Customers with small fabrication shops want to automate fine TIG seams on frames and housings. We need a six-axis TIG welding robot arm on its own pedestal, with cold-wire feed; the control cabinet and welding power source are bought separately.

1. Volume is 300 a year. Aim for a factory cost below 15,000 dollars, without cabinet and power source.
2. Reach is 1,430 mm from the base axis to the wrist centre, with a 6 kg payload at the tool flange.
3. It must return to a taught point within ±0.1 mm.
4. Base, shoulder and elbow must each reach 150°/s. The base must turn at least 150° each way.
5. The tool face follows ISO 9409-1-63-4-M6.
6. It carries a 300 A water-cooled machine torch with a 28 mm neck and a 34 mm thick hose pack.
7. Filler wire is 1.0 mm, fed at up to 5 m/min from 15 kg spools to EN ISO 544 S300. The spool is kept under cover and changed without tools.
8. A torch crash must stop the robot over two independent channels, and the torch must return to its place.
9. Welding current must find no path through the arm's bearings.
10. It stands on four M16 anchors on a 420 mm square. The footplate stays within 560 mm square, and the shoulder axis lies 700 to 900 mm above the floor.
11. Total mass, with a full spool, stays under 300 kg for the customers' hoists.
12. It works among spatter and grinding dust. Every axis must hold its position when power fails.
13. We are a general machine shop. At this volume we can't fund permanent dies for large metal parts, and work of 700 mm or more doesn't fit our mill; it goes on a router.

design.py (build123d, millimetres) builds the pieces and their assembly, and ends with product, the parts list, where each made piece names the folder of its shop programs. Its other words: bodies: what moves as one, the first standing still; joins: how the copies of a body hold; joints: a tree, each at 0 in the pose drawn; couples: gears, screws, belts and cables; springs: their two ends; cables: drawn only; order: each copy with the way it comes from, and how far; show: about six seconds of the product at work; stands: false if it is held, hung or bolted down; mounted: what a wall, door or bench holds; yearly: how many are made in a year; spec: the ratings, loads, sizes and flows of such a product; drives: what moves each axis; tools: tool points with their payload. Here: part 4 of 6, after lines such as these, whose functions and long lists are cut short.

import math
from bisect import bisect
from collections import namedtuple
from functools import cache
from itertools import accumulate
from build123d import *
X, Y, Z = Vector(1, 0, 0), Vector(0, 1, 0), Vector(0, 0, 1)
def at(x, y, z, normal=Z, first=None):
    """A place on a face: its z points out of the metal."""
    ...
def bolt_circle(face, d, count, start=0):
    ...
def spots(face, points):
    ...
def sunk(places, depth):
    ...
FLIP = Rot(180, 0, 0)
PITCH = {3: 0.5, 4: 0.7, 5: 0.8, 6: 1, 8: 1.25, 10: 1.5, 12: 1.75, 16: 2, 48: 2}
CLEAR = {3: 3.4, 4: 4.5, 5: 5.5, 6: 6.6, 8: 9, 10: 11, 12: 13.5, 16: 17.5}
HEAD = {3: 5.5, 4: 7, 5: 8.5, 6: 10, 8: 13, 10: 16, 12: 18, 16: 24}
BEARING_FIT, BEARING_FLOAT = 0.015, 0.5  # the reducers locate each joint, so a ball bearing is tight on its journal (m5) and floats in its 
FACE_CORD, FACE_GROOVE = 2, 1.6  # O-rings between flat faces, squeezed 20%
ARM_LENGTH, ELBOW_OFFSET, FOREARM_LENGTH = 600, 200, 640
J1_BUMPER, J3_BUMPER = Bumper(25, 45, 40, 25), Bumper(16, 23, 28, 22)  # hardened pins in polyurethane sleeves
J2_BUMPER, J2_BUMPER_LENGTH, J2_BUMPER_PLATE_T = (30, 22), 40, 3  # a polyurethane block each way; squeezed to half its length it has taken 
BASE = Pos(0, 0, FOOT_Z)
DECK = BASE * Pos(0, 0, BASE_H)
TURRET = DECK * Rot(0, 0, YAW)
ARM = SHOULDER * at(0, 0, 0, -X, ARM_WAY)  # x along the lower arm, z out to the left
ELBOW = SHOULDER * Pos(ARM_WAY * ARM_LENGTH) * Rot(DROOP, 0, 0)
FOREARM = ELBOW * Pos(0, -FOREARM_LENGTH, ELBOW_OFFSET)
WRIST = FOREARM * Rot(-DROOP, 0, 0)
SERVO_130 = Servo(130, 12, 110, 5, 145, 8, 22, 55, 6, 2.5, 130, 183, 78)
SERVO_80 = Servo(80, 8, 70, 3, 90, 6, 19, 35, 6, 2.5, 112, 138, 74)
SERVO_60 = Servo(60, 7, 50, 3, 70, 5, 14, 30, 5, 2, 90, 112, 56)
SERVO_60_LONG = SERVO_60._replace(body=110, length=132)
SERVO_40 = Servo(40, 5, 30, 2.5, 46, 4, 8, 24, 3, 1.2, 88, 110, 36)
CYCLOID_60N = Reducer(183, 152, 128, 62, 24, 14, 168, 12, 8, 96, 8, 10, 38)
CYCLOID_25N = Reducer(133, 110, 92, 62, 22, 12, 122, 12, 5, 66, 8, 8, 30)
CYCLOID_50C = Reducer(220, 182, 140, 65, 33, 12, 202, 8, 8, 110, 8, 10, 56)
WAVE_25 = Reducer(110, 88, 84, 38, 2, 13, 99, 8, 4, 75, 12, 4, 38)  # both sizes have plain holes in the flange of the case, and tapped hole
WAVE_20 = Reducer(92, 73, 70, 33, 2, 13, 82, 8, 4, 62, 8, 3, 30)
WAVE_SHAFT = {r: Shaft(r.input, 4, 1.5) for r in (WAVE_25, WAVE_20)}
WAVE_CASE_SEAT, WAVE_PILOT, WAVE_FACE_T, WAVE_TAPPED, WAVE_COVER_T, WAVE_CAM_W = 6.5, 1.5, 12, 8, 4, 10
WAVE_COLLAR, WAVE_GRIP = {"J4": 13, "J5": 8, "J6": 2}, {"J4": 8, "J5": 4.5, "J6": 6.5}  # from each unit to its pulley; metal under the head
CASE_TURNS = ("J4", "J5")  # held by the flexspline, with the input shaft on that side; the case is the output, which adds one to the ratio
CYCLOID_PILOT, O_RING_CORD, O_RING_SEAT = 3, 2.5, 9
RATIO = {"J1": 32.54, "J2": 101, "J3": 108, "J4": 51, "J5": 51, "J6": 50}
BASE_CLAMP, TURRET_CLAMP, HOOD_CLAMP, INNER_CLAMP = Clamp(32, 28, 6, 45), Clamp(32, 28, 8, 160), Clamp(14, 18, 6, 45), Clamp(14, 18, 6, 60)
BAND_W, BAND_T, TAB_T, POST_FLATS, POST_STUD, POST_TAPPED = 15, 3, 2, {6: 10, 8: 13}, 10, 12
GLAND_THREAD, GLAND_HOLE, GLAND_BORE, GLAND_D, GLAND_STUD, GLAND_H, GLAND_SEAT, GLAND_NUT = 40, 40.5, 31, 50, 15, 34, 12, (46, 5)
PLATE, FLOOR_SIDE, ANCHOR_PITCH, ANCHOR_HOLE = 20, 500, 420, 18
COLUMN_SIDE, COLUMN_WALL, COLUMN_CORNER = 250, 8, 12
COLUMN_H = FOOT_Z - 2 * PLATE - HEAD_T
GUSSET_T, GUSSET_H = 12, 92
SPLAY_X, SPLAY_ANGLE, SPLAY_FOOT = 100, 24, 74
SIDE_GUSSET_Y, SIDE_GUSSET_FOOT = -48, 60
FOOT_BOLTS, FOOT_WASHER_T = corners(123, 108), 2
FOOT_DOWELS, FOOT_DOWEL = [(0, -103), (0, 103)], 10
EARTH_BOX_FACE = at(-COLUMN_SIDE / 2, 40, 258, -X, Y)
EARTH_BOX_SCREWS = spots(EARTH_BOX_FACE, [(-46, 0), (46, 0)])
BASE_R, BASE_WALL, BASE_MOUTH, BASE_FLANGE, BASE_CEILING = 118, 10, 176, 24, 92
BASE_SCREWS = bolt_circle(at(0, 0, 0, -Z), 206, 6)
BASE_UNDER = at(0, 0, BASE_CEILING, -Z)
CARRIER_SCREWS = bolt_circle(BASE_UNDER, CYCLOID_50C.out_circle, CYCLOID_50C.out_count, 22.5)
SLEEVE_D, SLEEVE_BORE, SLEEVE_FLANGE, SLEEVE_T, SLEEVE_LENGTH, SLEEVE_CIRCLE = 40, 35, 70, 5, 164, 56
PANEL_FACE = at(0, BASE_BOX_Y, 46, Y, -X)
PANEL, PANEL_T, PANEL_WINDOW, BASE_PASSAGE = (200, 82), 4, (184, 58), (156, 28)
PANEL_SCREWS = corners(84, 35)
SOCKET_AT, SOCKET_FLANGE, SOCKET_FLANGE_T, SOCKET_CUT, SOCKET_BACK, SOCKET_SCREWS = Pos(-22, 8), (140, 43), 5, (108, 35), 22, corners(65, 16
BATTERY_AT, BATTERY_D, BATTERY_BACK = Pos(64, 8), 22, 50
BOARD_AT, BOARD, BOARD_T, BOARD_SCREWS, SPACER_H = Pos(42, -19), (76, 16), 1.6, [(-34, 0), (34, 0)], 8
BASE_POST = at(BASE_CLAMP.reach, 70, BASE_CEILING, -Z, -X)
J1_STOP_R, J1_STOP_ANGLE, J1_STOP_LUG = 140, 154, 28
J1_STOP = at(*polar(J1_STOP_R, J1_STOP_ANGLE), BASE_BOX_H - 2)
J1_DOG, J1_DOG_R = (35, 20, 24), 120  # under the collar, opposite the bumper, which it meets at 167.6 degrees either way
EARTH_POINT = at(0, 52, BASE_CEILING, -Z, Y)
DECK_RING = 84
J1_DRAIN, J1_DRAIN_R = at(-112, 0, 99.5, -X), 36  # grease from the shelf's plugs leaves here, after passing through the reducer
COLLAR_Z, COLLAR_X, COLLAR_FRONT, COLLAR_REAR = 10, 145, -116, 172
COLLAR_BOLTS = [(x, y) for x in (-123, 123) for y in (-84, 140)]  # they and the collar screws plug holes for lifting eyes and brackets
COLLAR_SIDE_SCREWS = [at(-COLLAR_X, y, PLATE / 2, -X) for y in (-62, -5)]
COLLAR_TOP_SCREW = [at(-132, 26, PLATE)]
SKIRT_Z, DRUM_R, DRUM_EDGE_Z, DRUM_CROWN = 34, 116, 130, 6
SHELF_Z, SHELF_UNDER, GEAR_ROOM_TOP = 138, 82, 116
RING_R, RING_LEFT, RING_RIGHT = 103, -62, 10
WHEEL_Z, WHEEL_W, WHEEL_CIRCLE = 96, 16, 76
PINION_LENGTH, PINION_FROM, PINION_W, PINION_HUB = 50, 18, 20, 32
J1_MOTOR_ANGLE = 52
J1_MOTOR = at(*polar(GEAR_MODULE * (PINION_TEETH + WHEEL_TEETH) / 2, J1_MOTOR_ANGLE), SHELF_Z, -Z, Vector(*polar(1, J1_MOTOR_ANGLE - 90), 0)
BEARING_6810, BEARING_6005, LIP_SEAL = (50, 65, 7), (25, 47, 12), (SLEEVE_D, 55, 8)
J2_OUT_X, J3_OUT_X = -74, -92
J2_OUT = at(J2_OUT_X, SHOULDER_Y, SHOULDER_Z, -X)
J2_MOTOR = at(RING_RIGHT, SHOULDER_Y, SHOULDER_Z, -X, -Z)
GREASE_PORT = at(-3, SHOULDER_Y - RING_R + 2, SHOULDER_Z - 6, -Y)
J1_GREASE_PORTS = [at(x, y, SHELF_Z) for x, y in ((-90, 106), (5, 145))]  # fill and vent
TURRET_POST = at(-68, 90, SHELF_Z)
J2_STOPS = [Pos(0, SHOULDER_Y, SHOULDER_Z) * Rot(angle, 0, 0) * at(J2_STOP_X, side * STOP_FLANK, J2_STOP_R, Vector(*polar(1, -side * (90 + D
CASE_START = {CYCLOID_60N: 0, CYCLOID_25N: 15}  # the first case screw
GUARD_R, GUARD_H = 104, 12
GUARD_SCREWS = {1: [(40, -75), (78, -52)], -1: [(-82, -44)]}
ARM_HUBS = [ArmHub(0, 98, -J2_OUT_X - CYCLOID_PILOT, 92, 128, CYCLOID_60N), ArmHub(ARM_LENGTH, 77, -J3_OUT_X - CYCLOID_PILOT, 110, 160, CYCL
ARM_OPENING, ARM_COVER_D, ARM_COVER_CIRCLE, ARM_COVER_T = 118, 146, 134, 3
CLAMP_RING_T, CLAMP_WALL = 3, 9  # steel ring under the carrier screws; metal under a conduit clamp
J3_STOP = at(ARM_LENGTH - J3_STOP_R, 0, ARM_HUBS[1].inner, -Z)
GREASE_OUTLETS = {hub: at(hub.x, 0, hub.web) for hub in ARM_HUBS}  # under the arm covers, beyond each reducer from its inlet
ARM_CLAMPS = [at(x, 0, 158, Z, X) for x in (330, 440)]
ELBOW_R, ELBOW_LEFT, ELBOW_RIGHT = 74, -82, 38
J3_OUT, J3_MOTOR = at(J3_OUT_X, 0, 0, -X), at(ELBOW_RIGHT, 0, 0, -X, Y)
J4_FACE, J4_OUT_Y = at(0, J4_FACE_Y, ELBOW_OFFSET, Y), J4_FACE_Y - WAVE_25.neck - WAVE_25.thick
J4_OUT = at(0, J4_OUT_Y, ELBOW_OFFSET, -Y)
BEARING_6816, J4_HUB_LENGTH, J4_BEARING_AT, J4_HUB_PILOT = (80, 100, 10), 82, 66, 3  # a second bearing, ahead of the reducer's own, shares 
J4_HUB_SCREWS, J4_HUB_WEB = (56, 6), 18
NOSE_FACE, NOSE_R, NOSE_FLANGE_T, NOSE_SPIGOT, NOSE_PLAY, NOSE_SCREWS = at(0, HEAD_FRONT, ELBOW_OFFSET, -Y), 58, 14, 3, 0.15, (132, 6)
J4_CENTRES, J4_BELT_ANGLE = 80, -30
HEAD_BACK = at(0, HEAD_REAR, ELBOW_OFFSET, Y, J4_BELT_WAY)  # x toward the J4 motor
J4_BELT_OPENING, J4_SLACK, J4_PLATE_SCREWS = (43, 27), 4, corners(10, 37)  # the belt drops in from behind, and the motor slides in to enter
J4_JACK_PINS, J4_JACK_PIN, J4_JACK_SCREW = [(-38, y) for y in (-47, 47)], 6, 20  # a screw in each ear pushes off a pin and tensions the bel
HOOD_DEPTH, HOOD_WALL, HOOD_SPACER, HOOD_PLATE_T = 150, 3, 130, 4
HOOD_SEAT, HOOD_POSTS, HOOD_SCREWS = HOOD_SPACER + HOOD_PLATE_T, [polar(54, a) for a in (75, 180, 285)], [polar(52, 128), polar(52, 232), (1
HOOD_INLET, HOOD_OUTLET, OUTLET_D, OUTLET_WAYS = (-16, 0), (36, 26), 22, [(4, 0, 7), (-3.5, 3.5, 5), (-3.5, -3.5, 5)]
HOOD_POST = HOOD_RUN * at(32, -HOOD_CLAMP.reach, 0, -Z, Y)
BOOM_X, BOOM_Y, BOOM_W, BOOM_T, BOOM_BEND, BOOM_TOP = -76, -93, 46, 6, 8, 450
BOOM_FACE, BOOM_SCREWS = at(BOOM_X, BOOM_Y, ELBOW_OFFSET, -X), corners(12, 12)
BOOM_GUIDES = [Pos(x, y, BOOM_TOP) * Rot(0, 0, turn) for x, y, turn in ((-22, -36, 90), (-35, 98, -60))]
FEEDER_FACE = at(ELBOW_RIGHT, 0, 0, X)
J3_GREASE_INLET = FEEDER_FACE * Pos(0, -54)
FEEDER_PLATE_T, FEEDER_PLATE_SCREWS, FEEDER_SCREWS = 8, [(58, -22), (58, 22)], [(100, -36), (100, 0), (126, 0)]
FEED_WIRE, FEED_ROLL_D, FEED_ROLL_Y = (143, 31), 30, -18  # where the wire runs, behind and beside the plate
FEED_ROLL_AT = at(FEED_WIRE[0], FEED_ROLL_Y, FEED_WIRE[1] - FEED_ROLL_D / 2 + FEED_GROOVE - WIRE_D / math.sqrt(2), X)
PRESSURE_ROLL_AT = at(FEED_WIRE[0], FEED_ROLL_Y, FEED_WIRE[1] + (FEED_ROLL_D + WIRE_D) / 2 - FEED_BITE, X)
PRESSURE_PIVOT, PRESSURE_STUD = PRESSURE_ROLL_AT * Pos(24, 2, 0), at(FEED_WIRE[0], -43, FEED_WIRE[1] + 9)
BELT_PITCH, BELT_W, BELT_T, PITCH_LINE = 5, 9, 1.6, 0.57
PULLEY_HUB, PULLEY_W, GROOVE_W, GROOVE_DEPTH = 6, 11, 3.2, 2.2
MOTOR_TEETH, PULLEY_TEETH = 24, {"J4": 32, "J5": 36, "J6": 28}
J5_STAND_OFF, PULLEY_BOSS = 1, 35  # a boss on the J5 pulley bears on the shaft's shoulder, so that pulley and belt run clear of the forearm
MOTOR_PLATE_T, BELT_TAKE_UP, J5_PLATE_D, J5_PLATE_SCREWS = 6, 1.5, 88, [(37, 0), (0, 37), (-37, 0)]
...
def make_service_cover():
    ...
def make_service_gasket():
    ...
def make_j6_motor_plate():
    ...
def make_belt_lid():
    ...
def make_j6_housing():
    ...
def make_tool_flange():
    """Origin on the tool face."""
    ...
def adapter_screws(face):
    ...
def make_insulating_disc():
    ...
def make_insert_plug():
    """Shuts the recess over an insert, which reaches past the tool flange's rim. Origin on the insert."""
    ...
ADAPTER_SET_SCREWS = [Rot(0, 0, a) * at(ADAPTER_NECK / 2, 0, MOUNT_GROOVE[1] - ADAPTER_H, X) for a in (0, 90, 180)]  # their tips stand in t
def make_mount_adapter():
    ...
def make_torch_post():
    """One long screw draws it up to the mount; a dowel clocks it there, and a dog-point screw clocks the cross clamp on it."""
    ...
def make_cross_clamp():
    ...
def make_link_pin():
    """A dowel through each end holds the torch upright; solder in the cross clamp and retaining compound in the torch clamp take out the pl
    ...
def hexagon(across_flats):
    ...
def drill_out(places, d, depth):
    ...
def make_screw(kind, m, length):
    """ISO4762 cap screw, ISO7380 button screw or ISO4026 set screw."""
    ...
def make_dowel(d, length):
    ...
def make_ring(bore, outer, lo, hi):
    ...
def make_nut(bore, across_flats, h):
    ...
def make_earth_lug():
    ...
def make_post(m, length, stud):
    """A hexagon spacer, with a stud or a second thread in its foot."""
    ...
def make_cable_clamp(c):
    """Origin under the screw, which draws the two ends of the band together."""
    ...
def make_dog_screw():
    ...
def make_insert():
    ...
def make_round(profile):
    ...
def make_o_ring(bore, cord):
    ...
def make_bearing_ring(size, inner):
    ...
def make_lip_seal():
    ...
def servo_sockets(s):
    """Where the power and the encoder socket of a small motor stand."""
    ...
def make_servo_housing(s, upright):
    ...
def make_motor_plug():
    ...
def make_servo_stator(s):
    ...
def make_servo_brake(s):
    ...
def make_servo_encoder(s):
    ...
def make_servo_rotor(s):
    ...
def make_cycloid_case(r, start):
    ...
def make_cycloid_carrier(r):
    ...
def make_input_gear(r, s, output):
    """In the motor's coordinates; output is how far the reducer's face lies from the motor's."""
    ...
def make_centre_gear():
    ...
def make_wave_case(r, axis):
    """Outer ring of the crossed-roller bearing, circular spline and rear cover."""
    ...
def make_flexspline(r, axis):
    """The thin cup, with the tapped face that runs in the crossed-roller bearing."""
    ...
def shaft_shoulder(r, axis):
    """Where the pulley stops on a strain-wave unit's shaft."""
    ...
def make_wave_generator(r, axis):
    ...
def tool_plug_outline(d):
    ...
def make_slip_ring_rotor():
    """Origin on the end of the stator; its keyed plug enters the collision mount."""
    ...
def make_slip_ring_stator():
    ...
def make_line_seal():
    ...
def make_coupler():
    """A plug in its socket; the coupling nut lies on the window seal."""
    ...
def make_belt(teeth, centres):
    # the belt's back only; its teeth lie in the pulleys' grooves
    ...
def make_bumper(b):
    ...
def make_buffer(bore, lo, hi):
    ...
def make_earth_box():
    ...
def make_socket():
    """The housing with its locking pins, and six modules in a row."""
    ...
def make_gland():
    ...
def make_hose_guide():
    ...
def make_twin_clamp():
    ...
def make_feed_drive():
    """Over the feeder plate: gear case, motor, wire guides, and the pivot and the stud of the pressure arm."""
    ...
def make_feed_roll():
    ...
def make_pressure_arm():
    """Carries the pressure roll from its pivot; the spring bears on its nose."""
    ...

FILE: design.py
def make_feeder_control():
    w, depth, h = CONTROL_BOX
    with BuildPart() as part:
        pad(outline([(0, 0), (STAND_W, 0), (w, 36), (w, h, 6), (0, h, 6)]), -depth, 0, ON_XZ)
        pad(oblong(30, w - 8, h - 66, h - 12), -2, 0, ON_XZ, Mode.SUBTRACT)
        for x, z, d in ((100, 68, 10), (100, 82, 8), (98, 172, 9)):
            rod(d, 0, 7, at(x, 0, z, -Y))
        for z in (46, 66):
            pad(oblong(54, 70, z, z + 12, 1), 0, 3, ON_XZ)
        pad(oblong(*COUPLING_PANEL), -depth, 2 - depth, ON_XZ, Mode.SUBTRACT)
        for place in (CONTROL_GLAND, DRIVE_GLAND):
            pad(hexagon(15), 0, 12, place)
        drill_out(spots(FLIP, [(STAND_W / 2 + x - CONTROL_X, CONTROL_Y - y) for x, y in CONTROL_SCREWS]), 6, 12)
    return part.part


def make_control_panel():
    w, _, h = CONTROL_BOX
    with BuildPart() as part:
        pad(oblong(30.2, w - 8.2, h - 65.8, h - 12.2), -2, 0, ON_XZ)
        pad(oblong(38, 80, h - 30, h - 18), -0.6, 0, ON_XZ, Mode.SUBTRACT)
        rod(13, 0, 10, at(80, 0, h - 56, -Y))
        for z in (20, 29, 38):
            pad(oblong(96, 103, h - z - 3, h - z + 3), 0, 1.5, ON_XZ)
    return part.part


def make_coupling_panel():
    """Holds both hose couplings, and insulates them from the steel box."""
    x0, x1, z0, z1 = COUPLING_PANEL
    depth = CONTROL_BOX[1]
    with BuildPart() as part:
        pad(oblong(x0 + 0.2, x1 - 0.2, z0 + 0.2, z1 - 0.2), -depth, 2 - depth, ON_XZ)
        for x, z in (HOSE_SOCKET, SUPPLY_SOCKET):
            rod(HOSE_D + 10, -1, 16, at(x, depth, z, Y))
    return part.part


def make_mount_housing():
    pilot, neck, low, high = TOOL_PILOT / 2, MOUNT_GROOVE[0] / 2, MOUNT_GROOVE[1] - 3.1, MOUNT_GROOVE[1] + 3.1
    with BuildPart() as part:
        spun([(9, MOUNT_SPIGOT), (pilot - 0.5, MOUNT_SPIGOT), (pilot, MOUNT_SPIGOT - 0.5), (pilot, high), (neck, high), (neck, low), (pilot, low), (pilot, 0), (34, 0), (42.5, -5), (42.5, -28), (47.5, -32), (47.5, -45),
              (46, -45.5), (46, -46.5), (47, -47), (47, -50, 1.5), (17, -50), (17, -44), (38, -44), (38, -8), (9, -8)])
        drill_out([at(*MOUNT_DOWEL, 0)], STACK_DOWEL + 0.02, 6.5)
    return part.part


def make_mount_switch():
    """Two break contacts, with their socket in the mount's spigot."""
    with BuildPart() as part:
        spun([(0, -38), (3, -38), (3, -32), (13, -32), (13, -8), (9, -8), (9, MOUNT_SPIGOT), (0, MOUNT_SPIGOT)])
        pad(tool_plug_outline(TOOL_PLUG_D), MOUNT_SPIGOT - TOOL_PLUG_DEPTH - 1, MOUNT_SPIGOT, mode=Mode.SUBTRACT)
    return part.part


def make_mount_plunger():
    with BuildPart() as part:
        spun([(0, -38), (36, -38), (36, -44), (14.5, -44), (14.5, -68), (20, -68), (21, -69), (21, 1 - MOUNT_H), (20, -MOUNT_H), (0, -MOUNT_H)])
        pad(centred(45, 8, 1), -80, -64)
        drill_out([at(0, 0, -MOUNT_H, -Z)], POST_PILOT[0], POST_PILOT[1] + 0.5)
        drill_out([at(0, 0, -MOUNT_H, -Z)], 6, 26)
        drill_out([at(*POST_DOWEL_AT, -MOUNT_H, -Z)], POST_DOWEL + 0.02, 5)
    return part.part


def make_torch_head():
    top = CROSS_Z + TORCH_CLAMP_H / 2
    with BuildPart() as part:
        spun([(GAS_WAY / 2, -347), (TORCH_NECK / 2, -347), (TORCH_NECK / 2, top), (16, top), (16, top + 3), (14.5, top + 4), (16, top + 5), (16, -280), (15, -279), (11.5, -279), (11.5, -263), (9, -263), (9, -255),
              (14.5, -255, 1.5), (14.5, -245, 2), (0, -242), (0, -270), (GAS_WAY / 2, -270)])
        pad(oblong(-58, -10, -14, 14, 4), top + 3, top + 29)
        rod(HOSE_D - 8, -24, 0, GAS_INLET)  # takes the hose pack
        x, _, z = GAS_INLET.position
        drill_out([GAS_INLET], GAS_WAY, 18)
        drill_out([at(x, 0, z)], GAS_WAY - 1, z - top - 12)
        drill_out([at(0, 0, top + 16, X)], GAS_WAY - 2, -x)
    return part.part


def make_torch_barrel():
    return make_round([(4, -466), (TORCH_BARREL / 2, -466), (TORCH_BARREL / 2, -390), (TORCH_NECK / 2, -390), (TORCH_NECK / 2, -347), (GAS_WAY / 2, -347), (GAS_WAY / 2, -454), (4, -454)])


def make_collet_body():
    with BuildPart() as part:
        spun([(1.2, -516), (3, -516), (5, -508), (5, -466), (4, -466), (4, -456), (2.6, -456), (2.6, -507), (1.2, -507)])
        for way in (X, -X, Y, -Y):
            drill_out([at(0, 0, -504, way)], 2.5, 6)
    return part.part


def make_lead_strap():
    with BuildPart() as part:
        pad(pierced(blended(2, disc(TORCH_NECK + 3), disc(11, -19, 0)), disc(TORCH_NECK - 0.7), disc(5, -19, 0)), -390, -368)
    return part.part


def make_grommet(d, wall, ways):
    lip = d / 2 + 2
    with BuildPart() as part:
        spun([(0, -wall - 1.5), (lip - 1, -wall - 1.5), (lip, -wall), (d / 2 + 0.1, -wall), (d / 2 + 0.1, 0), (lip, 0), (lip - 1, 1.5), (0, 1.5)])
        for x, y, bore in ways:
            drill_out([Pos(x, y, 2)], bore, wall + 4)
    return part.part


def star(d, lo, hi):
    """Cuts six finger grips into a round of diameter d."""
    for x, y in round_points(d + 10, 6):
        rod(20, lo, hi, Pos(x, y), Mode.SUBTRACT)


def make_knob():
    spigot = SHELL_HOLE / 2 - 0.25
    with BuildPart() as part:
        spun([(0, -KNOB_SPIGOT - KNOB_STUD), (KNOB_THREAD / 2, -KNOB_SPIGOT - KNOB_STUD), (KNOB_THREAD / 2, -KNOB_SPIGOT), (spigot - 3, -KNOB_SPIGOT), (spigot, -2), (spigot, 0),
              (22, 0), (22, 3), (12, 5), (12, 9), (27, 11), (27, 20, 3), (0, 20)])
        star(54, 8, 21)
    return part.part


def make_hub_nut():
    d, h = HUB_NUT
    with BuildPart() as part:
        pad(pierced(disc(d), disc(HUB_THREAD)), 0, h)
        star(d, 3, h)
    return part.part


def make_drum_clip():
    """A U of spring strip with a loop for the fingers; its legs flare, ride over the ridges and pinch both lugs behind them."""
    gap, wide, back = LATCH_H - 0.04, LATCH_H + LATCH_RIDGE + 0.1, 14

    def side(t, lead):
        leg = [(-4 - lead, gap + t + 1 + lead / 3), (-1, gap + t), (2.2, gap + t), (3.4, wide + t), (back, wide + t)]
        return blended(1.5, outline([(x, -z) for x, z in leg] + leg[::-1]), disc(11 + 2 * t, back))

    with BuildPart() as part:
        pad(Pos(LATCH_R, 0) * pierced(side(0.6, 0), side(0, 1)), -10, 10, ON_XZ)
    return part.part


def make_wire_inlet():
    r, end = WIRE_INLET_D / 2, WIRE_INLET_LENGTH
    return make_round([(r - 1, 0, 1), (r, 0), (r, end), (7, end), (7, end + 12), (3.05, end + 12), (3.05, end + 2), (1, end + 2), (1, 7, 12)])


def make_reel():
    half, rim, bore = SPOOL_W / 2, SPOOL_D / 2, SPOOL_BORE / 2
    with BuildPart() as part:
        spun([(bore, -half), (rim, -half), (rim, 4 - half), (100, 4 - half), (100, half - 4), (rim, half - 4), (rim, half), (97, half), (97, 3 - half), (bore + 4, 3 - half), (bore + 4, half), (bore, half)])
        drill_out([DRIVE_PIN * FLIP], 10, 4)
    return part.part


# ======== Parts list: each piece with its body, its places and what it is made of ========

Piece = namedtuple("Piece", "shape body places facts")
PIECES = {}
BLUE, RED, WHITE, SILVER, BLACK = "#2f6fc4 paint", "#d3203f paint", "#e9eaec paint", "#b4b7ba paint", "#17181a paint"
ANODISED_BLACK, STRONG_STEEL = "#17181a anodised aluminium", "structural steel S355"
STEEL, SHEET, ALUMINIUM, CAST_AL, IRON, GEAR_STEEL, BRASS = "mild steel S235", "steel DC01", "aluminium 6061-T6", "aluminium A356", "ductile iron", "case-hardening steel 16MnCr5", "brass C360"


def listed(places):
    return places if isinstance(places, list) else [places]


def on(frame, places):
    return [frame * p for p in places]


def made(name, shape, body, places, material, finish, **more):
    PIECES[name] = Piece(shape, body, listed(places), {"folder": shape.__name__.removeprefix("make_"), "material": material, "finish": finish, **more})


def bought(name, shape, body, places, what, material="steel C45", finish="steel", **more):
    PIECES[name] = Piece(shape, body, listed(places), {"bought": what, "material": material, "finish": finish, **more})


def standard(name, shape, body, places, what, finish="blackened steel"):
    PIECES[name] = Piece(shape, body, listed(places), {"bought": what, "finish": finish})


def screws(name, body, places, m, length, kind="ISO4762", finish="blackened steel"):
    """Cap screws are class 12.9; every screw in metal is set with medium thread locker."""
    standard(name, lambda: make_screw(kind, m, length), body, places, f"{kind} M{m}x{length}", finish)


def face_ring(name, body, groove_face, bore):
    standard(name, lambda: make_o_ring(bore, FACE_CORD), body, groove_face * Pos(0, 0, FACE_CORD / 2 - FACE_GROOVE), f"ORING {bore}x{FACE_CORD}", "black rubber")


def grease_plugs(axis, body, places):
    bought(f"{axis} plug washer", lambda: make_ring(8.2, 13, 0, 1), body, places, "copper sealing ring DIN 7603 8 x 13", "copper", "copper")
    screws(f"{axis} grease plug", body, sunk(places, -1), 8, 10, "ISO7380", "zinc steel")


def dowels(name, body, places, d, length):
    standard(name, lambda: make_dowel(d, length), body, places, f"ISO2338 {d}x{length}", "steel")


def bumper(axis, b, body, place, finish, grams):
    bought(f"{axis} bumper", lambda: make_bumper(b), body, place, f"hardened and ground dowel pin {b.pin} r6 x {b.deep + b.high} with a polyurethane sleeve {b.sleeve} x {b.high}", "alloy steel 42CrMo4", finish, grams=grams)


def threads(places, m, depth, male=False, pitch=None):
    return [{"male": male, "d": m, "pitch": pitch or PITCH[m], "from": list(p.position), "to": list((p * Pos(0, 0, -depth)).position)} for p in places]


def names(*pieces):
    """The copies of the pieces; a name with its number stands for itself."""
    return [copy for name in pieces for copy in ([f"{name}-{k + 1}" for k in range(len(PIECES[name].places))] if name in PIECES else [name])]


def copies(name):
    shape = PIECES[name].shape()
    return [place * shape for place in PIECES[name].places]


def servo(axis, s, body, place, rating, grams):
    what, black = f"{axis} AC servo motor {s.frame} frame {rating} with 24 V brake and 23-bit absolute encoder", "#141516 paint"
    bought(f"{axis} motor housing", lambda: make_servo_housing(s, axis == "J1"), body, place, what, ALUMINIUM, black, grams=round(0.33 * grams))
    bought(f"{axis} motor stator", lambda: make_servo_stator(s), body, place, what, "copper", "copper", grams=round(0.33 * grams))
    bought(f"{axis} motor brake", lambda: make_servo_brake(s), body, place, what, finish="blackened steel", grams=round(0.14 * grams))
    bought(f"{axis} motor encoder", lambda: make_servo_encoder(s), body, place, what, "PC", "green plastic", grams=round(0.02 * grams))
    bought(f"{axis} motor rotor", lambda: make_servo_rotor(s), f"{axis} rotor", place, what, grams=round(0.18 * grams), threads=threads([at(0, 0, s.reach)], s.screw, 20) if s.frame >= 80 else [])
    length = {130: 22, 80: 18, 60: 12, 40: 10}[s.frame]
    screws(f"{axis} motor screw", body, bolt_circle(place * Pos(0, 0, -s.flange) * FLIP, s.circle, 4, 45), s.screw, length)
    if s.frame >= 80:
        face_ring(f"{axis} motor seal", body, place, s.pilot + 2)
    if s is not SERVO_130:
        bought(f"{axis} motor plug", make_motor_plug, body, on(place, servo_sockets(s)), f"keyed plug with removable crimp contacts for a servo motor of frame {s.frame}", "PA6", "black plastic", grams=5)


def cycloid(axis, r, size, grams, case_body, case, start, out_body, out, gear_body, gear, gear_shape, gear_threads=()):
    what = f"{axis} cycloidal reducer {size}, {RATIO[axis]}:1, with angular-contact output bearings and seal"
    bought(f"{axis} reducer case", lambda: make_cycloid_case(r, start), case_body, case, what, grams=round(0.4 * grams))
    bought(f"{axis} reducer carrier", lambda: make_cycloid_carrier(r), out_body, out, what, grams=round(0.53 * grams), threads=threads(bolt_circle(Location(), r.out_circle, r.out_count, 22.5), r.out_screw, 24))
    bought(f"{axis} input gear", gear_shape, gear_body, gear, what, finish="blackened steel", grams=round(0.07 * grams), threads=list(gear_threads))
    standard(f"{axis} case seal", lambda: make_o_ring(r.body - 4, O_RING_CORD), case_body, case * Pos(0, 0, -r.neck - r.thick - O_RING_SEAT), f"ORING {r.body - 4}x{O_RING_CORD}", "black rubber")


def belt_axis(axis, r, grams, body, out_body, unit, turning, wheel, wheel_shape, s, motor, small_shape, belt, centres, proud=0):
    """A wrist axis: strain-wave unit, its screws, both pulleys and the belt. proud: how far the motor's pulley is set beyond the end of its shaft."""
    what = f"{axis} hollow strain wave reducer size {25 if r is WAVE_25 else 20}, {RATIO[axis]}:1, with sealed crossed-roller output bearing and a keyed input shaft on shielded bearings"
    (case_body, case), (face_body, face) = [(body, unit), (out_body, turning)][::-1 if axis in CASE_TURNS else 1]
    bought(f"{axis} reducer case", lambda: make_wave_case(r, axis), case_body, case, what, grams=round(0.54 * grams))
    bought(f"{axis} flexspline", lambda: make_flexspline(r, axis), face_body, face, what, grams=round(0.26 * grams), threads=threads(output_screws(Location(), r), r.out_screw, WAVE_TAPPED))
    bought(f"{axis} wave generator", lambda: make_wave_generator(r, axis), f"{axis} input", unit, what, finish="blackened steel", grams=round(0.2 * grams))
    screws(f"{axis} case screw", case_body, case_screws(case * Pos(0, 0, -WAVE_CASE_SEAT), r), r.case_screw, 16)
    screws(f"{axis} output screw", face_body, output_screws(face * Pos(0, 0, WAVE_GRIP[axis]), r), r.out_screw, math.floor(WAVE_GRIP[axis] + WAVE_TAPPED - 2))
    small = motor * Pos(0, 0, s.reach + proud - PULLEY_HUB - PULLEY_W)
    made(f"{axis} pulley", wheel_shape, f"{axis} input", wheel, ALUMINIUM, "aluminium")
    made(f"{axis} motor pulley", small_shape, f"{axis} rotor", small, ALUMINIUM, "aluminium")
    screws(f"{axis} pulley screw", f"{axis} input", wheel * at(r.input / 2 + WAVE_SHAFT[r].key_high + 6, 0, PULLEY_HUB / 2, X), 3, 6, "ISO4026")
    screws(f"{axis} key screw", f"{axis} rotor", small * at(s.shaft / 2 + s.key_high + 6, 0, PULLEY_HUB / 2, X), 3, 6, "ISO4026")
    length = 2 * centres + (PULLEY_TEETH[axis] + MOTOR_TEETH) * BELT_PITCH // 2
    bought(f"{axis} belt", lambda: make_belt(PULLEY_TEETH[axis], centres), body, belt, f"toothed belt HTD {length}-5M-{BELT_W}", "rubber", "black rubber")


def bearing(name, number, size, place, outer_body, inner_body, grams):
    what = f"ball bearing {number} 2RS, {size[0]} x {size[1]} x {size[2]}"
    bought(f"{name} outer ring", lambda: make_bearing_ring(size, False), outer_body, place, what, "bearing steel 100Cr6", grams=round(0.65 * grams))
    bought(f"{name} inner ring", lambda: make_bearing_ring(size, True), inner_body, place, what, "bearing steel 100Cr6", grams=round(0.35 * grams))


def gland(name, body, place, wall):
    """The conduit ends here; the harness runs through unbroken."""
    bought(f"{name} connector", make_gland, body, place, f"conduit fitting M{GLAND_THREAD}x1.5 with strain relief, for corrugated conduit {HOSE_D}", "PA6", "black plastic", threads=threads([Location()], GLAND_THREAD, GLAND_STUD, True, 1.5))
    flats, high = GLAND_NUT
    bought(f"{name} locknut", lambda: make_nut(GLAND_THREAD, flats, high), body, place * Pos(0, 0, -wall - high), f"locknut M{GLAND_THREAD}x1.5", BRASS, "nickel", threads=threads([Pos(0, 0, high)], GLAND_THREAD, high, pitch=1.5))


def posts(name, body, places, m, length, stud=True):
    foot = threads([Location()], m, POST_STUD, True) if stud else threads([FLIP], m, POST_TAPPED)
    bought(name, lambda: make_post(m, length, stud), body, places, f"hexagon spacer M{m}x{length}, {'male and female' if stud else 'female'}", STEEL, "zinc steel", threads=foot + threads([Pos(0, 0, length)], m, POST_TAPPED))


def cable_clamp(name, c, body, foot, stud=True):
    if c.post:
        posts(f"{name} post", body, foot, c.screw, c.post, stud)
    bought(name, lambda: make_cable_clamp(c), body, foot * Pos(0, 0, c.post), f"rubber-lined cable clamp DIN 3016, {c.bore} x {BAND_W}", STEEL, "blackened steel", grams=c.bore)
    screws(f"{name} screw", body, foot * Pos(0, 0, c.post + TAB_T), c.screw, 12)


# Pedestal: MAG fillet welds, painted after welding; the beads are left off
HALF_COLUMN, HEAD_Z = COLUMN_SIDE / 2, PLATE + COLUMN_H
UPRIGHT = Rot(90, 0, 0) * Pos(0, 0, -GUSSET_T / 2)
SPLAY_Y = HALF_COLUMN + GUSSET_T / 2 * math.sin(math.radians(SPLAY_ANGLE))
made("Floor plate", make_floor_plate, "ground", Location(), STEEL, BLUE)
made("Column", make_column, "ground", Pos(0, 0, PLATE), STEEL, BLUE)
made("Splayed gusset", make_splayed_gusset, "ground", [Rot(0, 0, a) * Pos(s * SPLAY_X, -SPLAY_Y, PLATE) * Rot(0, 0, s * SPLAY_ANGLE - 90) * UPRIGHT for a in (0, 180) for s in (-1, 1)], STEEL, BLUE)
made("Side gusset", make_side_gusset, "ground", [Pos(0, SIDE_GUSSET_Y, PLATE) * Rot(0, 0, a) * Pos(HALF_COLUMN, 0, 0) * UPRIGHT for a in (0, 180)], STEEL, BLUE)
made("Head plate", make_head_plate, "ground", Pos(0, 0, HEAD_Z), STEEL, BLUE)
bought("Earth box", make_earth_box, "ground", EARTH_BOX_FACE, "earth terminal box for the work lead", "PA6", "black plastic", grams=260)
screws("Earth box screw", "ground", sunk(EARTH_BOX_SCREWS, -3), 6, 10)

# Base
FOOT = BASE * Pos(0, 0, -PLATE)
PANEL_OUT = BASE * PANEL_FACE * Pos(0, 0, PANEL_T)
SOCKET, BATTERY = PANEL_OUT * SOCKET_AT, PANEL_OUT * BATTERY_AT
BOARD_PLACE = BASE * PANEL_FACE * BOARD_AT * Pos(0, 0, -SPACER_H) * FLIP
made("Foot plate", make_foot_plate, "ground", FOOT, STEEL, BLUE)
dowels("Foot dowel", "ground", spots(BASE * Pos(0, 0, -34), FOOT_DOWELS), FOOT_DOWEL, 45)
bought("Foot washer", lambda: make_ring(16.5, HEAD[16], 0, FOOT_WASHER_T), "ground", spots(BASE, FOOT_BOLTS), "serrated safety washer VS16", "spring steel", BLUE)
screws("Foot bolt", "ground", spots(BASE * Pos(0, 0, FOOT_WASHER_T), FOOT_BOLTS), 16, 40, finish=BLUE)  # J1 is turned to bring the collar's short side over each
made("Base", make_base, "ground", BASE, "cast iron", BLACK)
screws("Base screw", "ground", on(FOOT, BASE_SCREWS), 10, 35)
screws("J1 carrier screw", "ground", on(BASE, CARRIER_SCREWS), 10, 35)
face_ring("Deck seal", "ground", DECK * Pos(0, 0, -CYCLOID_PILOT), DECK_RING)
face_ring("Sleeve seal", "ground", BASE * BASE_UNDER, SLEEVE_D)
bought("Earth lug", make_earth_lug, "ground", BASE * EARTH_POINT, "ring terminal M5 for 2.5 mm2", "copper", "copper")
screws("Earth screw", "ground", BASE * EARTH_POINT * Pos(0, 0, 1), 5, 8, finish="zinc steel")
made("Cable sleeve", make_cable_sleeve, "ground", BASE * Pos(0, 0, BASE_CEILING), "steel C45", "blackened steel")
bought("Sleeve liner", lambda: make_round([(16.7, -SLEEVE_T), (17.52, -SLEEVE_T), (17.52, SLEEVE_LENGTH), (19.5, SLEEVE_LENGTH), (19.5, SLEEVE_LENGTH + 1.5), (16.7, SLEEVE_LENGTH + 1.5, 1)]), "ground", BASE * Pos(0, 0, BASE_CEILING),
       "flanged cable bush 35, cut to length", "PA6", "white plastic")

screws("Sleeve screw", "ground", bolt_circle(BASE * BASE_UNDER * Pos(0, 0, SLEEVE_T), SLEEVE_CIRCLE, 3), 5, 12)
cable_clamp("Base cable clamp", BASE_CLAMP, "ground", BASE * BASE_POST)
bumper("J1", J1_BUMPER, "ground", BASE * J1_STOP, "black plastic", 290)
grease_plugs("J1 drain", "ground", [BASE * J1_DRAIN])
made("Connector plate", make_connector_plate, "ground", BASE * PANEL_FACE, STEEL, BLACK)
screws("Connector plate screw", "ground", spots(PANEL_OUT, PANEL_SCREWS), 4, 10, "ISO7380", "zinc steel")
bought("Robot socket", make_socket, "ground", SOCKET, "keyed heavy-duty socket size 24B with earth frame and six crimp modules: 2 x 3 ways 40 A, 2 x 8 ways 16 A 400 V, 2 x 36 signal ways", ALUMINIUM, "#5d6166 paint", grams=420)
screws("Socket screw", "ground", spots(SOCKET * Pos(0, 0, SOCKET_FLANGE_T), SOCKET_SCREWS), 4, 10)
bought("Battery holder", lambda: make_round([(0, -BATTERY_BACK), (BATTERY_D / 2, -BATTERY_BACK), (BATTERY_D / 2, 0), (14, 0), (14, 12, 2), (0, 12)]), "ground", BATTERY,
       "panel battery holder with screw cap and protected 3.6 V AA lithium cell", "PA6", "black plastic", grams=35, threads=threads([Location()], BATTERY_D, 14, True, 1))
bought("Battery holder nut", lambda: make_nut(BATTERY_D, 26, 4), "ground", BATTERY * Pos(0, 0, -PANEL_T - 4), "panel nut M22x1", "PA6", "black plastic", threads=threads([Pos(0, 0, 4)], BATTERY_D, 4, pitch=1))
made("Battery board", make_battery_board, "ground", BOARD_PLACE, "FR4", "green plastic")
bought("Board spacer", lambda: make_nut(3, 5.5, SPACER_H), "ground", spots(BOARD_PLACE * Pos(0, 0, -SPACER_H), BOARD_SCREWS), "hexagon spacer M3x8", BRASS, "brass", threads=threads([Pos(0, 0, SPACER_H)], 3, SPACER_H))
screws("Spacer screw", "ground", spots(PANEL_OUT * BOARD_AT, BOARD_SCREWS), 3, 8, "ISO7380", "zinc steel")
screws("Board screw", "ground", spots(BOARD_PLACE * Pos(0, 0, BOARD_T), BOARD_SCREWS), 3, 5, finish="zinc steel")

# J1 and turret
J1_OUT, GEARS, COLLAR = at(0, 0, -CYCLOID_PILOT, -Z), TURRET * Rot(0, 0, J1_MOTOR_ANGLE), TURRET * Pos(0, 0, COLLAR_Z)
PINION = TURRET * J1_MOTOR * Pos(0, 0, SERVO_130.spigot + 1)
cycloid("J1", CYCLOID_50C, "50C, hollow", 14600, "turret", TURRET * J1_OUT, 22.5, "ground", DECK * J1_OUT, "J1 input", GEARS, make_centre_gear, threads(bolt_circle(Pos(0, 0, WHEEL_Z), WHEEL_CIRCLE, 6), 6, 14))
made("Centre wheel", make_centre_wheel, "J1 input", GEARS * Pos(0, 0, WHEEL_Z), GEAR_STEEL, "steel")
screws("Wheel screw", "J1 input", bolt_circle(GEARS * Pos(0, 0, WHEEL_Z + WHEEL_W - 7), WHEEL_CIRCLE, 6), 6, 20)
bearing("J1 bearing", 6810, BEARING_6810, TURRET * Pos(0, 0, GEAR_ROOM_TOP), "turret", "J1 input", 52)
bought("J1 lip seal", make_lip_seal, "turret", TURRET * Pos(0, 0, GEAR_ROOM_TOP + BEARING_6810[2] + BEARING_FLOAT), "radial shaft seal 40 x 55 x 8 NBR", "rubber NBR", "black rubber")
made("Turret", make_turret, "turret", TURRET, IRON, RED)
made("Collar plate", make_collar_plate, "turret", COLLAR, STEEL, BLUE)
screws("J1 case screw", "turret", bolt_circle(COLLAR * FLIP, CYCLOID_50C.case_circle, CYCLOID_50C.case_count, 22.5), 8, 45)
screws("Collar bolt", "turret", spots(COLLAR * Pos(0, 0, PLATE), COLLAR_BOLTS), 16, 20, finish=BLUE)
screws("Collar screw", "turret", on(COLLAR, COLLAR_SIDE_SCREWS + COLLAR_TOP_SCREW), 12, 12, finish=BLUE)
made("Stop dog", make_stop_dog, "turret", COLLAR * Rot(0, 0, J1_STOP_ANGLE + 180) * Pos(J1_DOG_R + J1_DOG[0] / 2, 0, -J1_DOG[2]), STRONG_STEEL, BLUE)
servo("J1", SERVO_130, "turret", TURRET * J1_MOTOR, "2 kW 9.55 N m", 9200)
made("Pinion", make_pinion, "J1 rotor", PINION, GEAR_STEEL, "steel")
bought("Pinion washer", lambda: make_ring(8.4, 30, 0, 3), "J1 rotor", PINION * Pos(0, 0, PINION_LENGTH), "shaft end washer 8.4 x 30 x 3")
screws("Pinion screw", "J1 rotor", PINION * Pos(0, 0, PINION_LENGTH + 3), 8, 20)
made("Right turret guard", make_right_guard, "turret", TURRET, "PA12", "black plastic")
made("Left turret guard", make_left_guard, "turret", TURRET, "PA12", "black plastic")
screws("Guard screw", "turret", spots(TURRET * Pos(0, 0, DRUM_EDGE_Z + GUARD_H - 5), GUARD_SCREWS[1] + GUARD_SCREWS[-1]), 4, 12)
grease_plugs("J1", "turret", on(TURRET, J1_GREASE_PORTS))
grease_plugs("J2", "turret", [TURRET * GREASE_PORT])
J2_BUFFER = f"block buffer {J2_BUMPER[0]} x {J2_BUMPER[1]} x {J2_BUMPER_LENGTH}, polyurethane 95 Shore A, bonded to a steel plate"
bought("J2 bumper", lambda: make_buffer(HEAD[5] + 0.5, J2_BUMPER_PLATE_T, J2_BUMPER_PLATE_T + J2_BUMPER_LENGTH), "turret", on(TURRET, J2_STOPS), J2_BUFFER, "TPU", "grey plastic")
bought("J2 bumper plate", lambda: make_buffer(CLEAR[5], 0, J2_BUMPER_PLATE_T), "turret", on(TURRET, J2_STOPS), J2_BUFFER, STEEL, "zinc steel")
screws("J2 bumper screw", "turret", on(TURRET, sunk(J2_STOPS, -J2_BUMPER_PLATE_T)), 5, 10, finish="zinc steel")
cable_clamp("Turret cable clamp", TURRET_CLAMP, "turret", TURRET * TURRET_POST)

# J2, lower arm and J3
cycloid("J2", CYCLOID_60N, "60N", 8900, "turret", TURRET * J2_OUT, CASE_START[CYCLOID_60N], "lower arm", ARM * Pos(0, 0, -J2_OUT_X), "J2 rotor", TURRET * J2_MOTOR, lambda: make_input_gear(CYCLOID_60N, SERVO_130, RING_RIGHT - J2_OUT_X))
cycloid("J3", CYCLOID_25N, "25N", 3800, "elbow", ELBOW * J3_OUT, CASE_START[CYCLOID_25N], "lower arm", ARM * Pos(ARM_LENGTH, 0, -J3_OUT_X), "J3 rotor", ELBOW * J3_MOTOR, lambda: make_input_gear(CYCLOID_25N, SERVO_80, ELBOW_RIGHT - J3_OUT_X))
servo("J2", SERVO_130, "turret", TURRET * J2_MOTOR, "2 kW 9.55 N m", 9200)
servo("J3", SERVO_80, "elbow", ELBOW * J3_MOTOR, "1 kW 3.18 N m", 3600)
for axis, body, out, motor, s, hub, length in (("J2", "turret", TURRET * J2_OUT, TURRET * J2_MOTOR, SERVO_130, ARM_HUBS[0], 30), ("J3", "elbow", ELBOW * J3_OUT, ELBOW * J3_MOTOR, SERVO_80, ARM_HUBS[1], 20)):
    r = hub.reducer
    screws(f"{axis} case screw", body, bolt_circle(out * Pos(0, 0, -r.neck), r.case_circle, r.case_count, CASE_START[r]), r.case_screw, length)
    screws(f"{axis} gear screw", f"{axis} rotor", motor * Pos(0, 0, s.reach + 8), s.screw, 25)
    face_ring(f"{axis} carrier seal", "lower arm", ARM * at(hub.x, 0, hub.inner + CYCLOID_PILOT, -Z), r.input + 6)
    made(f"{axis} carrier ring", make_j2_carrier_ring if axis == "J2" else make_j3_carrier_ring, "lower arm", ARM * Pos(hub.x, 0, hub.web), STRONG_STEEL, "blackened steel")
    screws(f"{axis} carrier screw", "lower arm", bolt_circle(ARM * Pos(hub.x, 0, hub.web + CLAMP_RING_T), r.out_circle, r.out_count, 22.5), r.out_screw, 35)
    grease_plugs(f"{axis} outlet", "lower arm", [ARM * GREASE_OUTLETS[hub]])
made("Lower arm", make_lower_arm, "lower arm", ARM, CAST_AL, WHITE)
bumper("J3", J3_BUMPER, "lower arm", ARM * J3_STOP, "grey plastic", 80)
made("Arm cover", make_arm_cover, "lower arm", [ARM * Pos(hub.x, 0, hub.outer) for hub in ARM_HUBS], SHEET, WHITE)
screws("Arm cover screw", "lower arm", [p for hub in ARM_HUBS for p in bolt_circle(ARM * Pos(hub.x, 0, hub.outer + ARM_COVER_T), ARM_COVER_CIRCLE, 4, 45)], 5, 10, "ISO7380", "zinc steel")
bought("Arm clamp", make_twin_clamp, "lower arm", on(ARM, ARM_CLAMPS), f"twin conduit clamp 2 x {HOSE_D}", "PA6", "black plastic")
screws("Arm clamp screw", "lower arm", on(ARM, sunk(ARM_CLAMPS, -CLAMP_FOOT)), 6, 14)
for name, body, places in (("Boom guide", "elbow", on(ELBOW, BOOM_GUIDES)), ("Forearm clamp", "forearm", [FOREARM * FORE_CLAMP])):
    bought(name, make_hose_guide, body, places, f"conduit clamp {CLAMP_RING}", "PA6", "black plastic")
    screws(f"{name} screw", body, [p * Pos(0, CLAMP_OFFSET / 2, CLAMP_FOOT) for p in places], 6, 12)

# Elbow and J4
J4_PLATE = ELBOW * HEAD_BACK * Pos(J4_CENTRES, 0, 0)
J4_MOTOR, HOOD, J4_UNIT, J4_HUB = J4_PLATE * Pos(0, 0, MOTOR_PLATE_T) * Rot(0, 180, 0), ELBOW * HEAD_BACK, ELBOW * J4_FACE, ELBOW * J4_OUT
FEEDER = ELBOW * FEEDER_FACE * Pos(0, 0, FEEDER_PLATE_T)
FEED_ROLL = FEEDER * FEED_ROLL_AT
made("Elbow housing", make_elbow_housing, "elbow", ELBOW, CAST_AL, SILVER)
grease_plugs("J3", "elbow", [ELBOW * J3_GREASE_INLET])
servo("J4", SERVO_60_LONG, "elbow", J4_MOTOR, "400 W 1.27 N m", 1700)
belt_axis("J4", WAVE_25, 2100, "elbow", "forearm", J4_UNIT, J4_UNIT, J4_UNIT * shaft_shoulder(WAVE_25, "J4"), make_j4_pulley, SERVO_60_LONG, J4_MOTOR, make_motor_pulley, HOOD * Pos(0, 0, -19), J4_CENTRES)
made("J4 motor plate", make_j4_motor_plate, "elbow", J4_PLATE, STEEL, "zinc steel")
screws("J4 plate screw", "elbow", spots(J4_PLATE * Pos(0, 0, MOTOR_PLATE_T), J4_PLATE_SCREWS), 4, 14)
dowels("J4 tension pin", "elbow", spots(J4_PLATE * Pos(0, 0, -6), J4_JACK_PINS), J4_JACK_PIN, 12)
screws("J4 tension screw", "elbow", [J4_PLATE * at(x + J4_JACK_PIN / 2 + J4_JACK_SCREW, y, MOTOR_PLATE_T / 2, X) for x, y in J4_JACK_PINS], 3, J4_JACK_SCREW)
made("J4 nose", make_j4_nose, "elbow", ELBOW * NOSE_FACE, ALUMINIUM, SILVER)
screws("J4 nose screw", "elbow", bolt_circle(ELBOW * NOSE_FACE * Pos(0, 0, NOSE_FLANGE_T), *NOSE_SCREWS), 6, 25)
bearing("J4 bearing", 6816, BEARING_6816, J4_HUB * Pos(0, 0, J4_BEARING_AT), "elbow", "forearm", 150)
made("Elbow hood", make_elbow_hood, "elbow", HOOD, "ABS", SILVER)
posts("Hood spacer", "elbow", spots(HOOD, HOOD_POSTS), 6, HOOD_SPACER)
made("Hood plate", make_hood_plate, "elbow", HOOD * Pos(0, 0, HOOD_SPACER), STEEL, "zinc steel")
screws("Hood plate screw", "elbow", spots(HOOD * Pos(0, 0, HOOD_SEAT), HOOD_POSTS), 6, 12)
screws("Hood screw", "elbow", spots(HOOD * Pos(0, 0, HOOD_SEAT + HOOD_WALL), HOOD_SCREWS), 4, 8)
gland("Hood", "elbow", HOOD * Pos(*HOOD_INLET, HOOD_SEAT), HOOD_PLATE_T)
cable_clamp("Hood cable clamp", HOOD_CLAMP, "elbow", HOOD * HOOD_POST)
bought("Hood grommet", lambda: make_grommet(OUTLET_D, HOOD_WALL, OUTLET_WAYS), "elbow", HOOD * Pos(*HOOD_OUTLET, HOOD_DEPTH), f"three-way grommet for a hole of {OUTLET_D}", "rubber", "black rubber")
made("Hose boom", make_hose_boom, "elbow", ELBOW, STRONG_STEEL, BLACK)
screws("Boom screw", "elbow", spots(ELBOW * BOOM_FACE * Pos(0, 0, BOOM_T), BOOM_SCREWS), 6, 18)
made("Feeder plate", make_feeder_plate, "elbow", ELBOW * FEEDER_FACE, "phenolic laminate", "#4a2f1f plastic")
FEEDER_WASHERS = spots(FEEDER, FEEDER_PLATE_SCREWS) + [p * FLIP for p in spots(ELBOW * FEEDER_FACE, FEEDER_SCREWS)]
bought("Feeder washer", lambda: make_ring(6.4, 18, 0, 1.6), "elbow", FEEDER_WASHERS, "large washer ISO 7093 M6", STEEL, "zinc steel")
screws("Feeder plate screw", "elbow", sunk(FEEDER_WASHERS[:2], -1.6), 6, 20)
FEED_UNIT = "cold-wire feed drive 24 V 50 W with gear motor, tachometer, grooved drive roll and sprung pressure roll"
bought("Feed drive", make_feed_drive, "elbow", FEEDER, FEED_UNIT, ALUMINIUM, BLACK, grams=1580,
       threads=threads(spots(FLIP, [(x, -y) for x, y in FEEDER_SCREWS]), 6, 11) + threads([PRESSURE_STUD * Pos(0, 0, 36)], 5, 22, True))
bought("Feed roll", make_feed_roll, "feed roll", FEED_ROLL, FEED_UNIT, grams=80)
bought("Pressure arm", make_pressure_arm, "elbow", FEEDER, FEED_UNIT, finish="zinc steel", grams=35)
bought("Pressure roll", lambda: make_ring(8.05, FEED_ROLL_D, -5.5, 5.5), "elbow", FEEDER * PRESSURE_ROLL_AT, FEED_UNIT, grams=55)
bought("Pressure spring", lambda: make_ring(7, 11, 7, 23), "elbow", FEEDER * PRESSURE_STUD, FEED_UNIT, "spring steel", grams=6)  # 20 long when free: 4 mm of squeeze presses with 150 N
bought("Pressure knob", lambda: make_round([(2.5, 23), (6, 23), (9, 26), (9, 34, 1), (2.5, 34)]), "elbow", FEEDER * PRESSURE_STUD, FEED_UNIT, "PA6", "black plastic", grams=8,
       threads=threads([Pos(0, 0, 34)], 5, 11))
screws("Feeder screw", "elbow", sunk(FEEDER_WASHERS[2:], -1.6), 6, 18)

# Forearm and J5
LEFT, RIGHT, J5_UNIT = FOREARM * LEFT_SIDE, FOREARM * RIGHT_SIDE, FOREARM * J5_FACE
J5_PLATE = LEFT * Pos(J5_CENTRES, 0, LEFT_FACE - J5_PLATE_X)
J5_MOTOR, COVER_SEATS = J5_PLATE * Rot(0, 0, -90), [LEFT, RIGHT * Pos(0, 0, CHEEK_T)]
WINDOW = FOREARM * at(0, FORE_FRONT + 2, 0, -Y)
made("Forearm", make_forearm, "forearm", FOREARM, CAST_AL, SILVER)
made("Window seal", make_window_seal, "forearm", WINDOW * Pos(0, 0, -WINDOW_SEAL_T), "rubber NBR", "black rubber")
bought("Line coupler", make_coupler, "forearm", spots(WINDOW, COUPLERS), "keyed M8 cable plug and socket, two ways, 30 V 3 A", "PA6", "black plastic", grams=10)
cable_clamp("Forearm cable clamp", INNER_CLAMP, "forearm", FOREARM * INNER_POST, stud=False)
screws("Forearm post screw", "forearm", sunk([FOREARM * INNER_POST * FLIP], -INNER_BOSS), INNER_CLAMP.screw, 30)
made("J4 hub", make_j4_hub, "forearm", J4_HUB, ALUMINIUM, "aluminium")
screws("J4 hub screw", "forearm", bolt_circle(J4_HUB * at(0, 0, J4_HUB_LENGTH - J4_HUB_WEB, -Z), *J4_HUB_SCREWS), 8, 30)
made("J4 guard tube", make_j4_guard_tube, "forearm", J4_HUB * Pos(0, 0, HUB_FLOOR), "acetal (POM)", "white plastic")
servo("J5", SERVO_60, "forearm", J5_MOTOR, "200 W 0.64 N m", 1300)
belt_axis("J5", WAVE_20, 1000, "forearm", "wrist", J5_UNIT, WRIST * J5_CASE, J5_UNIT * shaft_shoulder(WAVE_20, "J5") * at(0, 0, J5_STAND_OFF + PULLEY_HUB + PULLEY_W, -Z), make_j5_pulley,
          SERVO_60, J5_MOTOR, make_motor_pulley, LEFT * Pos(0, 0, J5_STAND_OFF + PULLEY_W / 2), J5_CENTRES, J5_STAND_OFF)
made("J5 motor plate", make_j5_motor_plate, "forearm", J5_PLATE, STEEL, "zinc steel")
screws("J5 plate screw", "forearm", spots(J5_PLATE * Pos(0, 0, MOTOR_PLATE_T), J5_PLATE_SCREWS), 4, 12)
made("Wrist cheek", make_wrist_cheek, "forearm", RIGHT, ALUMINIUM, SILVER)
dowels("Cheek dowel", "forearm", spots(RIGHT * Pos(0, 0, -10), CHEEK_DOWELS), CHEEK_DOWEL, 20)
screws("Cheek screw", "forearm", spots(RIGHT * Pos(0, 0, CHEEK_T - 6.5), CHEEK_SCREWS), 6, 20)
bearing("J5 bearing", 6005, BEARING_6005, RIGHT, "forearm", "wrist", 80)
made("Cover gasket", make_cover_gasket, "forearm", [p * Pos(0, 0, (GASKET_SET - GASKET_T) / 2) for p in COVER_SEATS], "rubber NBR", "black rubber")
made("Wrist cover", make_wrist_cover, "forearm", [p * Pos(0, 0, GASKET_SET) for p in COVER_SEATS], ALUMINIUM, "#8f9396 paint")
screws("Cover screw", "forearm", [s for p in COVER_SEATS for s in spots(p * Pos(0, 0, GASKET_SET + COVER_H - 9), COVER_SCREWS)], 4, 20)

# Wrist and J6
J6_MOUNT, J6_UNIT, SERVICE = WRIST * at(J6_CENTRES, 0, J6_PLATE_Z, -Z), WRIST * J6_OUT, WRIST * SERVICE_FACE
J6_MOTOR = J6_MOUNT * Rot(0, 0, -90)
made("Wrist body", make_wrist_body, "wrist", WRIST, CAST_AL, "#cfcfcd paint")
servo("J6", SERVO_40, "wrist", J6_MOTOR, "150 W 0.48 N m, 6000 rpm at most,", 750)
made("Service gasket", make_service_gasket, "wrist", SERVICE * Pos(0, 0, (GASKET_SET - GASKET_T) / 2), "rubber NBR", "black rubber")
made("Service cover", make_service_cover, "wrist", SERVICE * Pos(0, 0, GASKET_SET), "aluminium 5052-H32", "aluminium")
screws("Service screw", "wrist", spots(SERVICE * Pos(0, 0, GASKET_SET + SERVICE_T), SERVICE_SCREWS), 4, 10, "ISO7380", "zinc steel")
bought("Trunnion bush", lambda: make_round([(6.5, -12, 0.5), (7.52, -12), (7.52, 0), (10, 0), (10, 1.5), (6.5, 1.5, 1.4)]), "wrist", WRIST * at(RIGHT_FACE + BEARING_6005[2], 0, 0, X),
       f"flanged cable bush {TRUNNION_BORE}", "PA6", "white plastic")
belt_axis("J6", WAVE_20, 1000, "wrist", "tool", J6_UNIT, J6_UNIT, J6_UNIT * shaft_shoulder(WAVE_20, "J6"), make_j6_pulley, SERVO_40, J6_MOTOR, make_j6_motor_pulley, WRIST * Pos(0, 0, -102.5), J6_CENTRES)
made("J6 motor plate", make_j6_motor_plate, "wrist", J6_MOUNT, STEEL, "zinc steel")
screws("J6 plate screw", "wrist", spots(J6_MOUNT * Pos(0, 0, J6_PLATE_T), J6_PLATE_SCREWS), 4, 12)
screws("J6 tension screw", "wrist", WRIST * J6_TENSIONER, 3, 12)
for name, body, places in (("Key hole plug", "wrist", spots(WRIST * at(0, 0, RED_TOP - RED_H, -Z), J6_KEY_HOLES)), ("Forearm plug", "forearm", on(FOREARM, FORE_TOOLING))):
    bought(name, lambda: make_round([(0, -5), (2.5, -5), (3.1, -4), (3.1, 0), (3.6, 0), (3.6, 1), (0, 1)]), body, places, f"blanking plug {PLUG_HOLE}", "rubber", "black rubber")
made("Belt lid", make_belt_lid, "wrist", WRIST * Pos(0, 0, RED_TOP), "aluminium 5052-H32", "aluminium")
made("J6 housing", make_j6_housing, "wrist", WRIST * Pos(0, 0, RED_TOP), ALUMINIUM, "#d81e3a anodised aluminium")
screws("J6 housing screw", "wrist", bolt_circle(WRIST * at(0, 0, RED_TOP - RED_H + 6, -Z), *RED_SCREWS), 4, 20)
made("Tool flange", make_tool_flange, "tool", WRIST * Pos(0, 0, FLANGE_Z), "steel C45", "nickel")
made("J6 guard tube", make_j6_guard_tube, "wrist", WRIST, "acetal (POM)", "white plastic")
bought("Line seal", make_line_seal, "wrist", WRIST * Pos(0, 0, BOSS_TOP + 2), f"slit sealing insert {LINE_SEAL[0]} for two cables of {LINE_D}", "rubber NBR", "black rubber")
SLIP_RING_UNIT = f"capsule slip ring {SLIP_RING_D}, four gold ways 48 V 2 A, with a keyed plug on its rotor"
bought("Slip ring stator", make_slip_ring_stator, "wrist", WRIST * Pos(0, 0, GUARD_END), SLIP_RING_UNIT, "PA6", "black plastic", grams=8)
bought("Slip ring rotor", make_slip_ring_rotor, "tool", WRIST * Pos(0, 0, GUARD_END), SLIP_RING_UNIT, "PA6", "black plastic", grams=8)

# Torch set
TOOL_FACE, CROSS, TORCH = WRIST * Pos(0, 0, FLANGE_Z), WRIST * Pos(0, 0, CROSS_Z), WRIST * Pos(TORCH_X, 0, 0)
TORCH_CLAMP, GUIDE_CLAMP, WIRE_GUIDE = TORCH * Pos(0, 0, CROSS_Z), TORCH * Pos(0, 0, GUIDE_CLAMP_Z), WRIST * GUIDE

MOUNT_UNIT, TORCH_UNIT = "torch collision mount with sprung, indexed seat, two break contacts and their socket", "machine TIG torch 300 A, water cooled"
made("Insulating disc", make_insulating_disc, "tool", TOOL_FACE, "phenolic laminate", "black plastic")
dowels("Tool dowel", "tool", bolt_circle(TOOL_FACE * Pos(0, 0, -6), TOOL_CIRCLE, 1, -45), TOOL_DOWEL, 12)
bought("Disc insert", make_insert, "tool", adapter_screws(TOOL_FACE * Pos(0, 0, -INSERT_SEAT)), "flanged press-in insert M4, knurled", BRASS, "brass", threads=threads([Pos(0, 0, 1)], 4, INSERT[2] + 1))
made("Insert plug", make_insert_plug, "tool", adapter_screws(TOOL_FACE * Pos(0, 0, 1 - INSERT_SEAT)), "acetal (POM)", "white plastic")
INSULATOR_SEATS = bolt_circle(TOOL_FACE * at(0, 0, INSULATOR_SEAT - INSULATOR_T, -Z), TOOL_CIRCLE, 4)
standard("Insulator washer", lambda: make_ring(6.4, 12, 0, 1.6), "tool", INSULATOR_SEATS, "ISO7089 M6", "zinc steel")
screws("Insulator screw", "tool", sunk(INSULATOR_SEATS, -1.6), 6, 12)
made("Mount adapter", make_mount_adapter, "tool", WRIST * Pos(0, 0, ADAPTER_Z), ALUMINIUM, "aluminium")
screws("Adapter screw", "tool", adapter_screws(WRIST * at(0, 0, ADAPTER_Z - ADAPTER_T, -Z)), 4, 16)
dowels("Adapter dowel", "tool", [WRIST * at(*ADAPTER_DOWEL, ADAPTER_Z - 6), WRIST * at(*MOUNT_DOWEL, MOUNT_Z + 6, -Z)], STACK_DOWEL, 12)
screws("Adapter set screw", "tool", on(WRIST * Pos(0, 0, ADAPTER_Z), sunk(ADAPTER_SET_SCREWS, (ADAPTER_NECK - MOUNT_GROOVE[0]) / 2 - 12)), 6, 12, "ISO4026")
bought("Collision mount", make_mount_housing, "tool", WRIST * Pos(0, 0, MOUNT_Z), MOUNT_UNIT, ALUMINIUM, "aluminium", grams=430)
bought("Mount plunger", make_mount_plunger, "tool", WRIST * Pos(0, 0, MOUNT_Z), MOUNT_UNIT, ALUMINIUM, "#9a9da0 paint", grams=160, threads=threads([at(0, 0, POST_PILOT[1] + 0.5 - MOUNT_H, -Z)], 6, 19.5))
bought("Mount spring", lambda: make_ring(52, 62, -38, -8), "tool", WRIST * Pos(0, 0, MOUNT_Z), MOUNT_UNIT, grams=60)
bought("Mount switch", make_mount_switch, "tool", WRIST * Pos(0, 0, MOUNT_Z), MOUNT_UNIT, "PA6", "black plastic", grams=12)
made("Torch post", make_torch_post, "tool", WRIST * Pos(0, 0, POST_Z), "aluminium 7075-T6", ANODISED_BLACK)
dowels("Post dowel", "tool", WRIST * Pos(*POST_DOWEL_AT, POST_Z - 6), POST_DOWEL, 10)
screws("Post screw", "tool", WRIST * at(0, 0, POST_Z - POST_H - POST_GRIP, -Z), 6, 80)
made("Cross clamp", make_cross_clamp, "tool", CROSS, BRASS, "brass")
screws("Cross clamp screw", "tool", CROSS * at(CROSS_LUG_X, -6, 0, -Y), 6, 16)
bought("Index screw", make_dog_screw, "tool", CROSS * at(0, POST_SPIGOT / 2 - 2.52, 0, Y), "dog-point set screw ISO 4028 M5x8", finish="blackened steel", threads=threads([Pos(0, 0, 8)], 5, 5.5, True))
made("Link pin", make_link_pin, "tool", CROSS * at(CROSS_LEFT, 0, 0, -X), BRASS, "brass")
dowels("Link dowel", "tool", [CROSS * at(CROSS_LEFT - z, 10, 0, -Y) for z in LINK_DOWELS], LINK_DOWEL, 20)
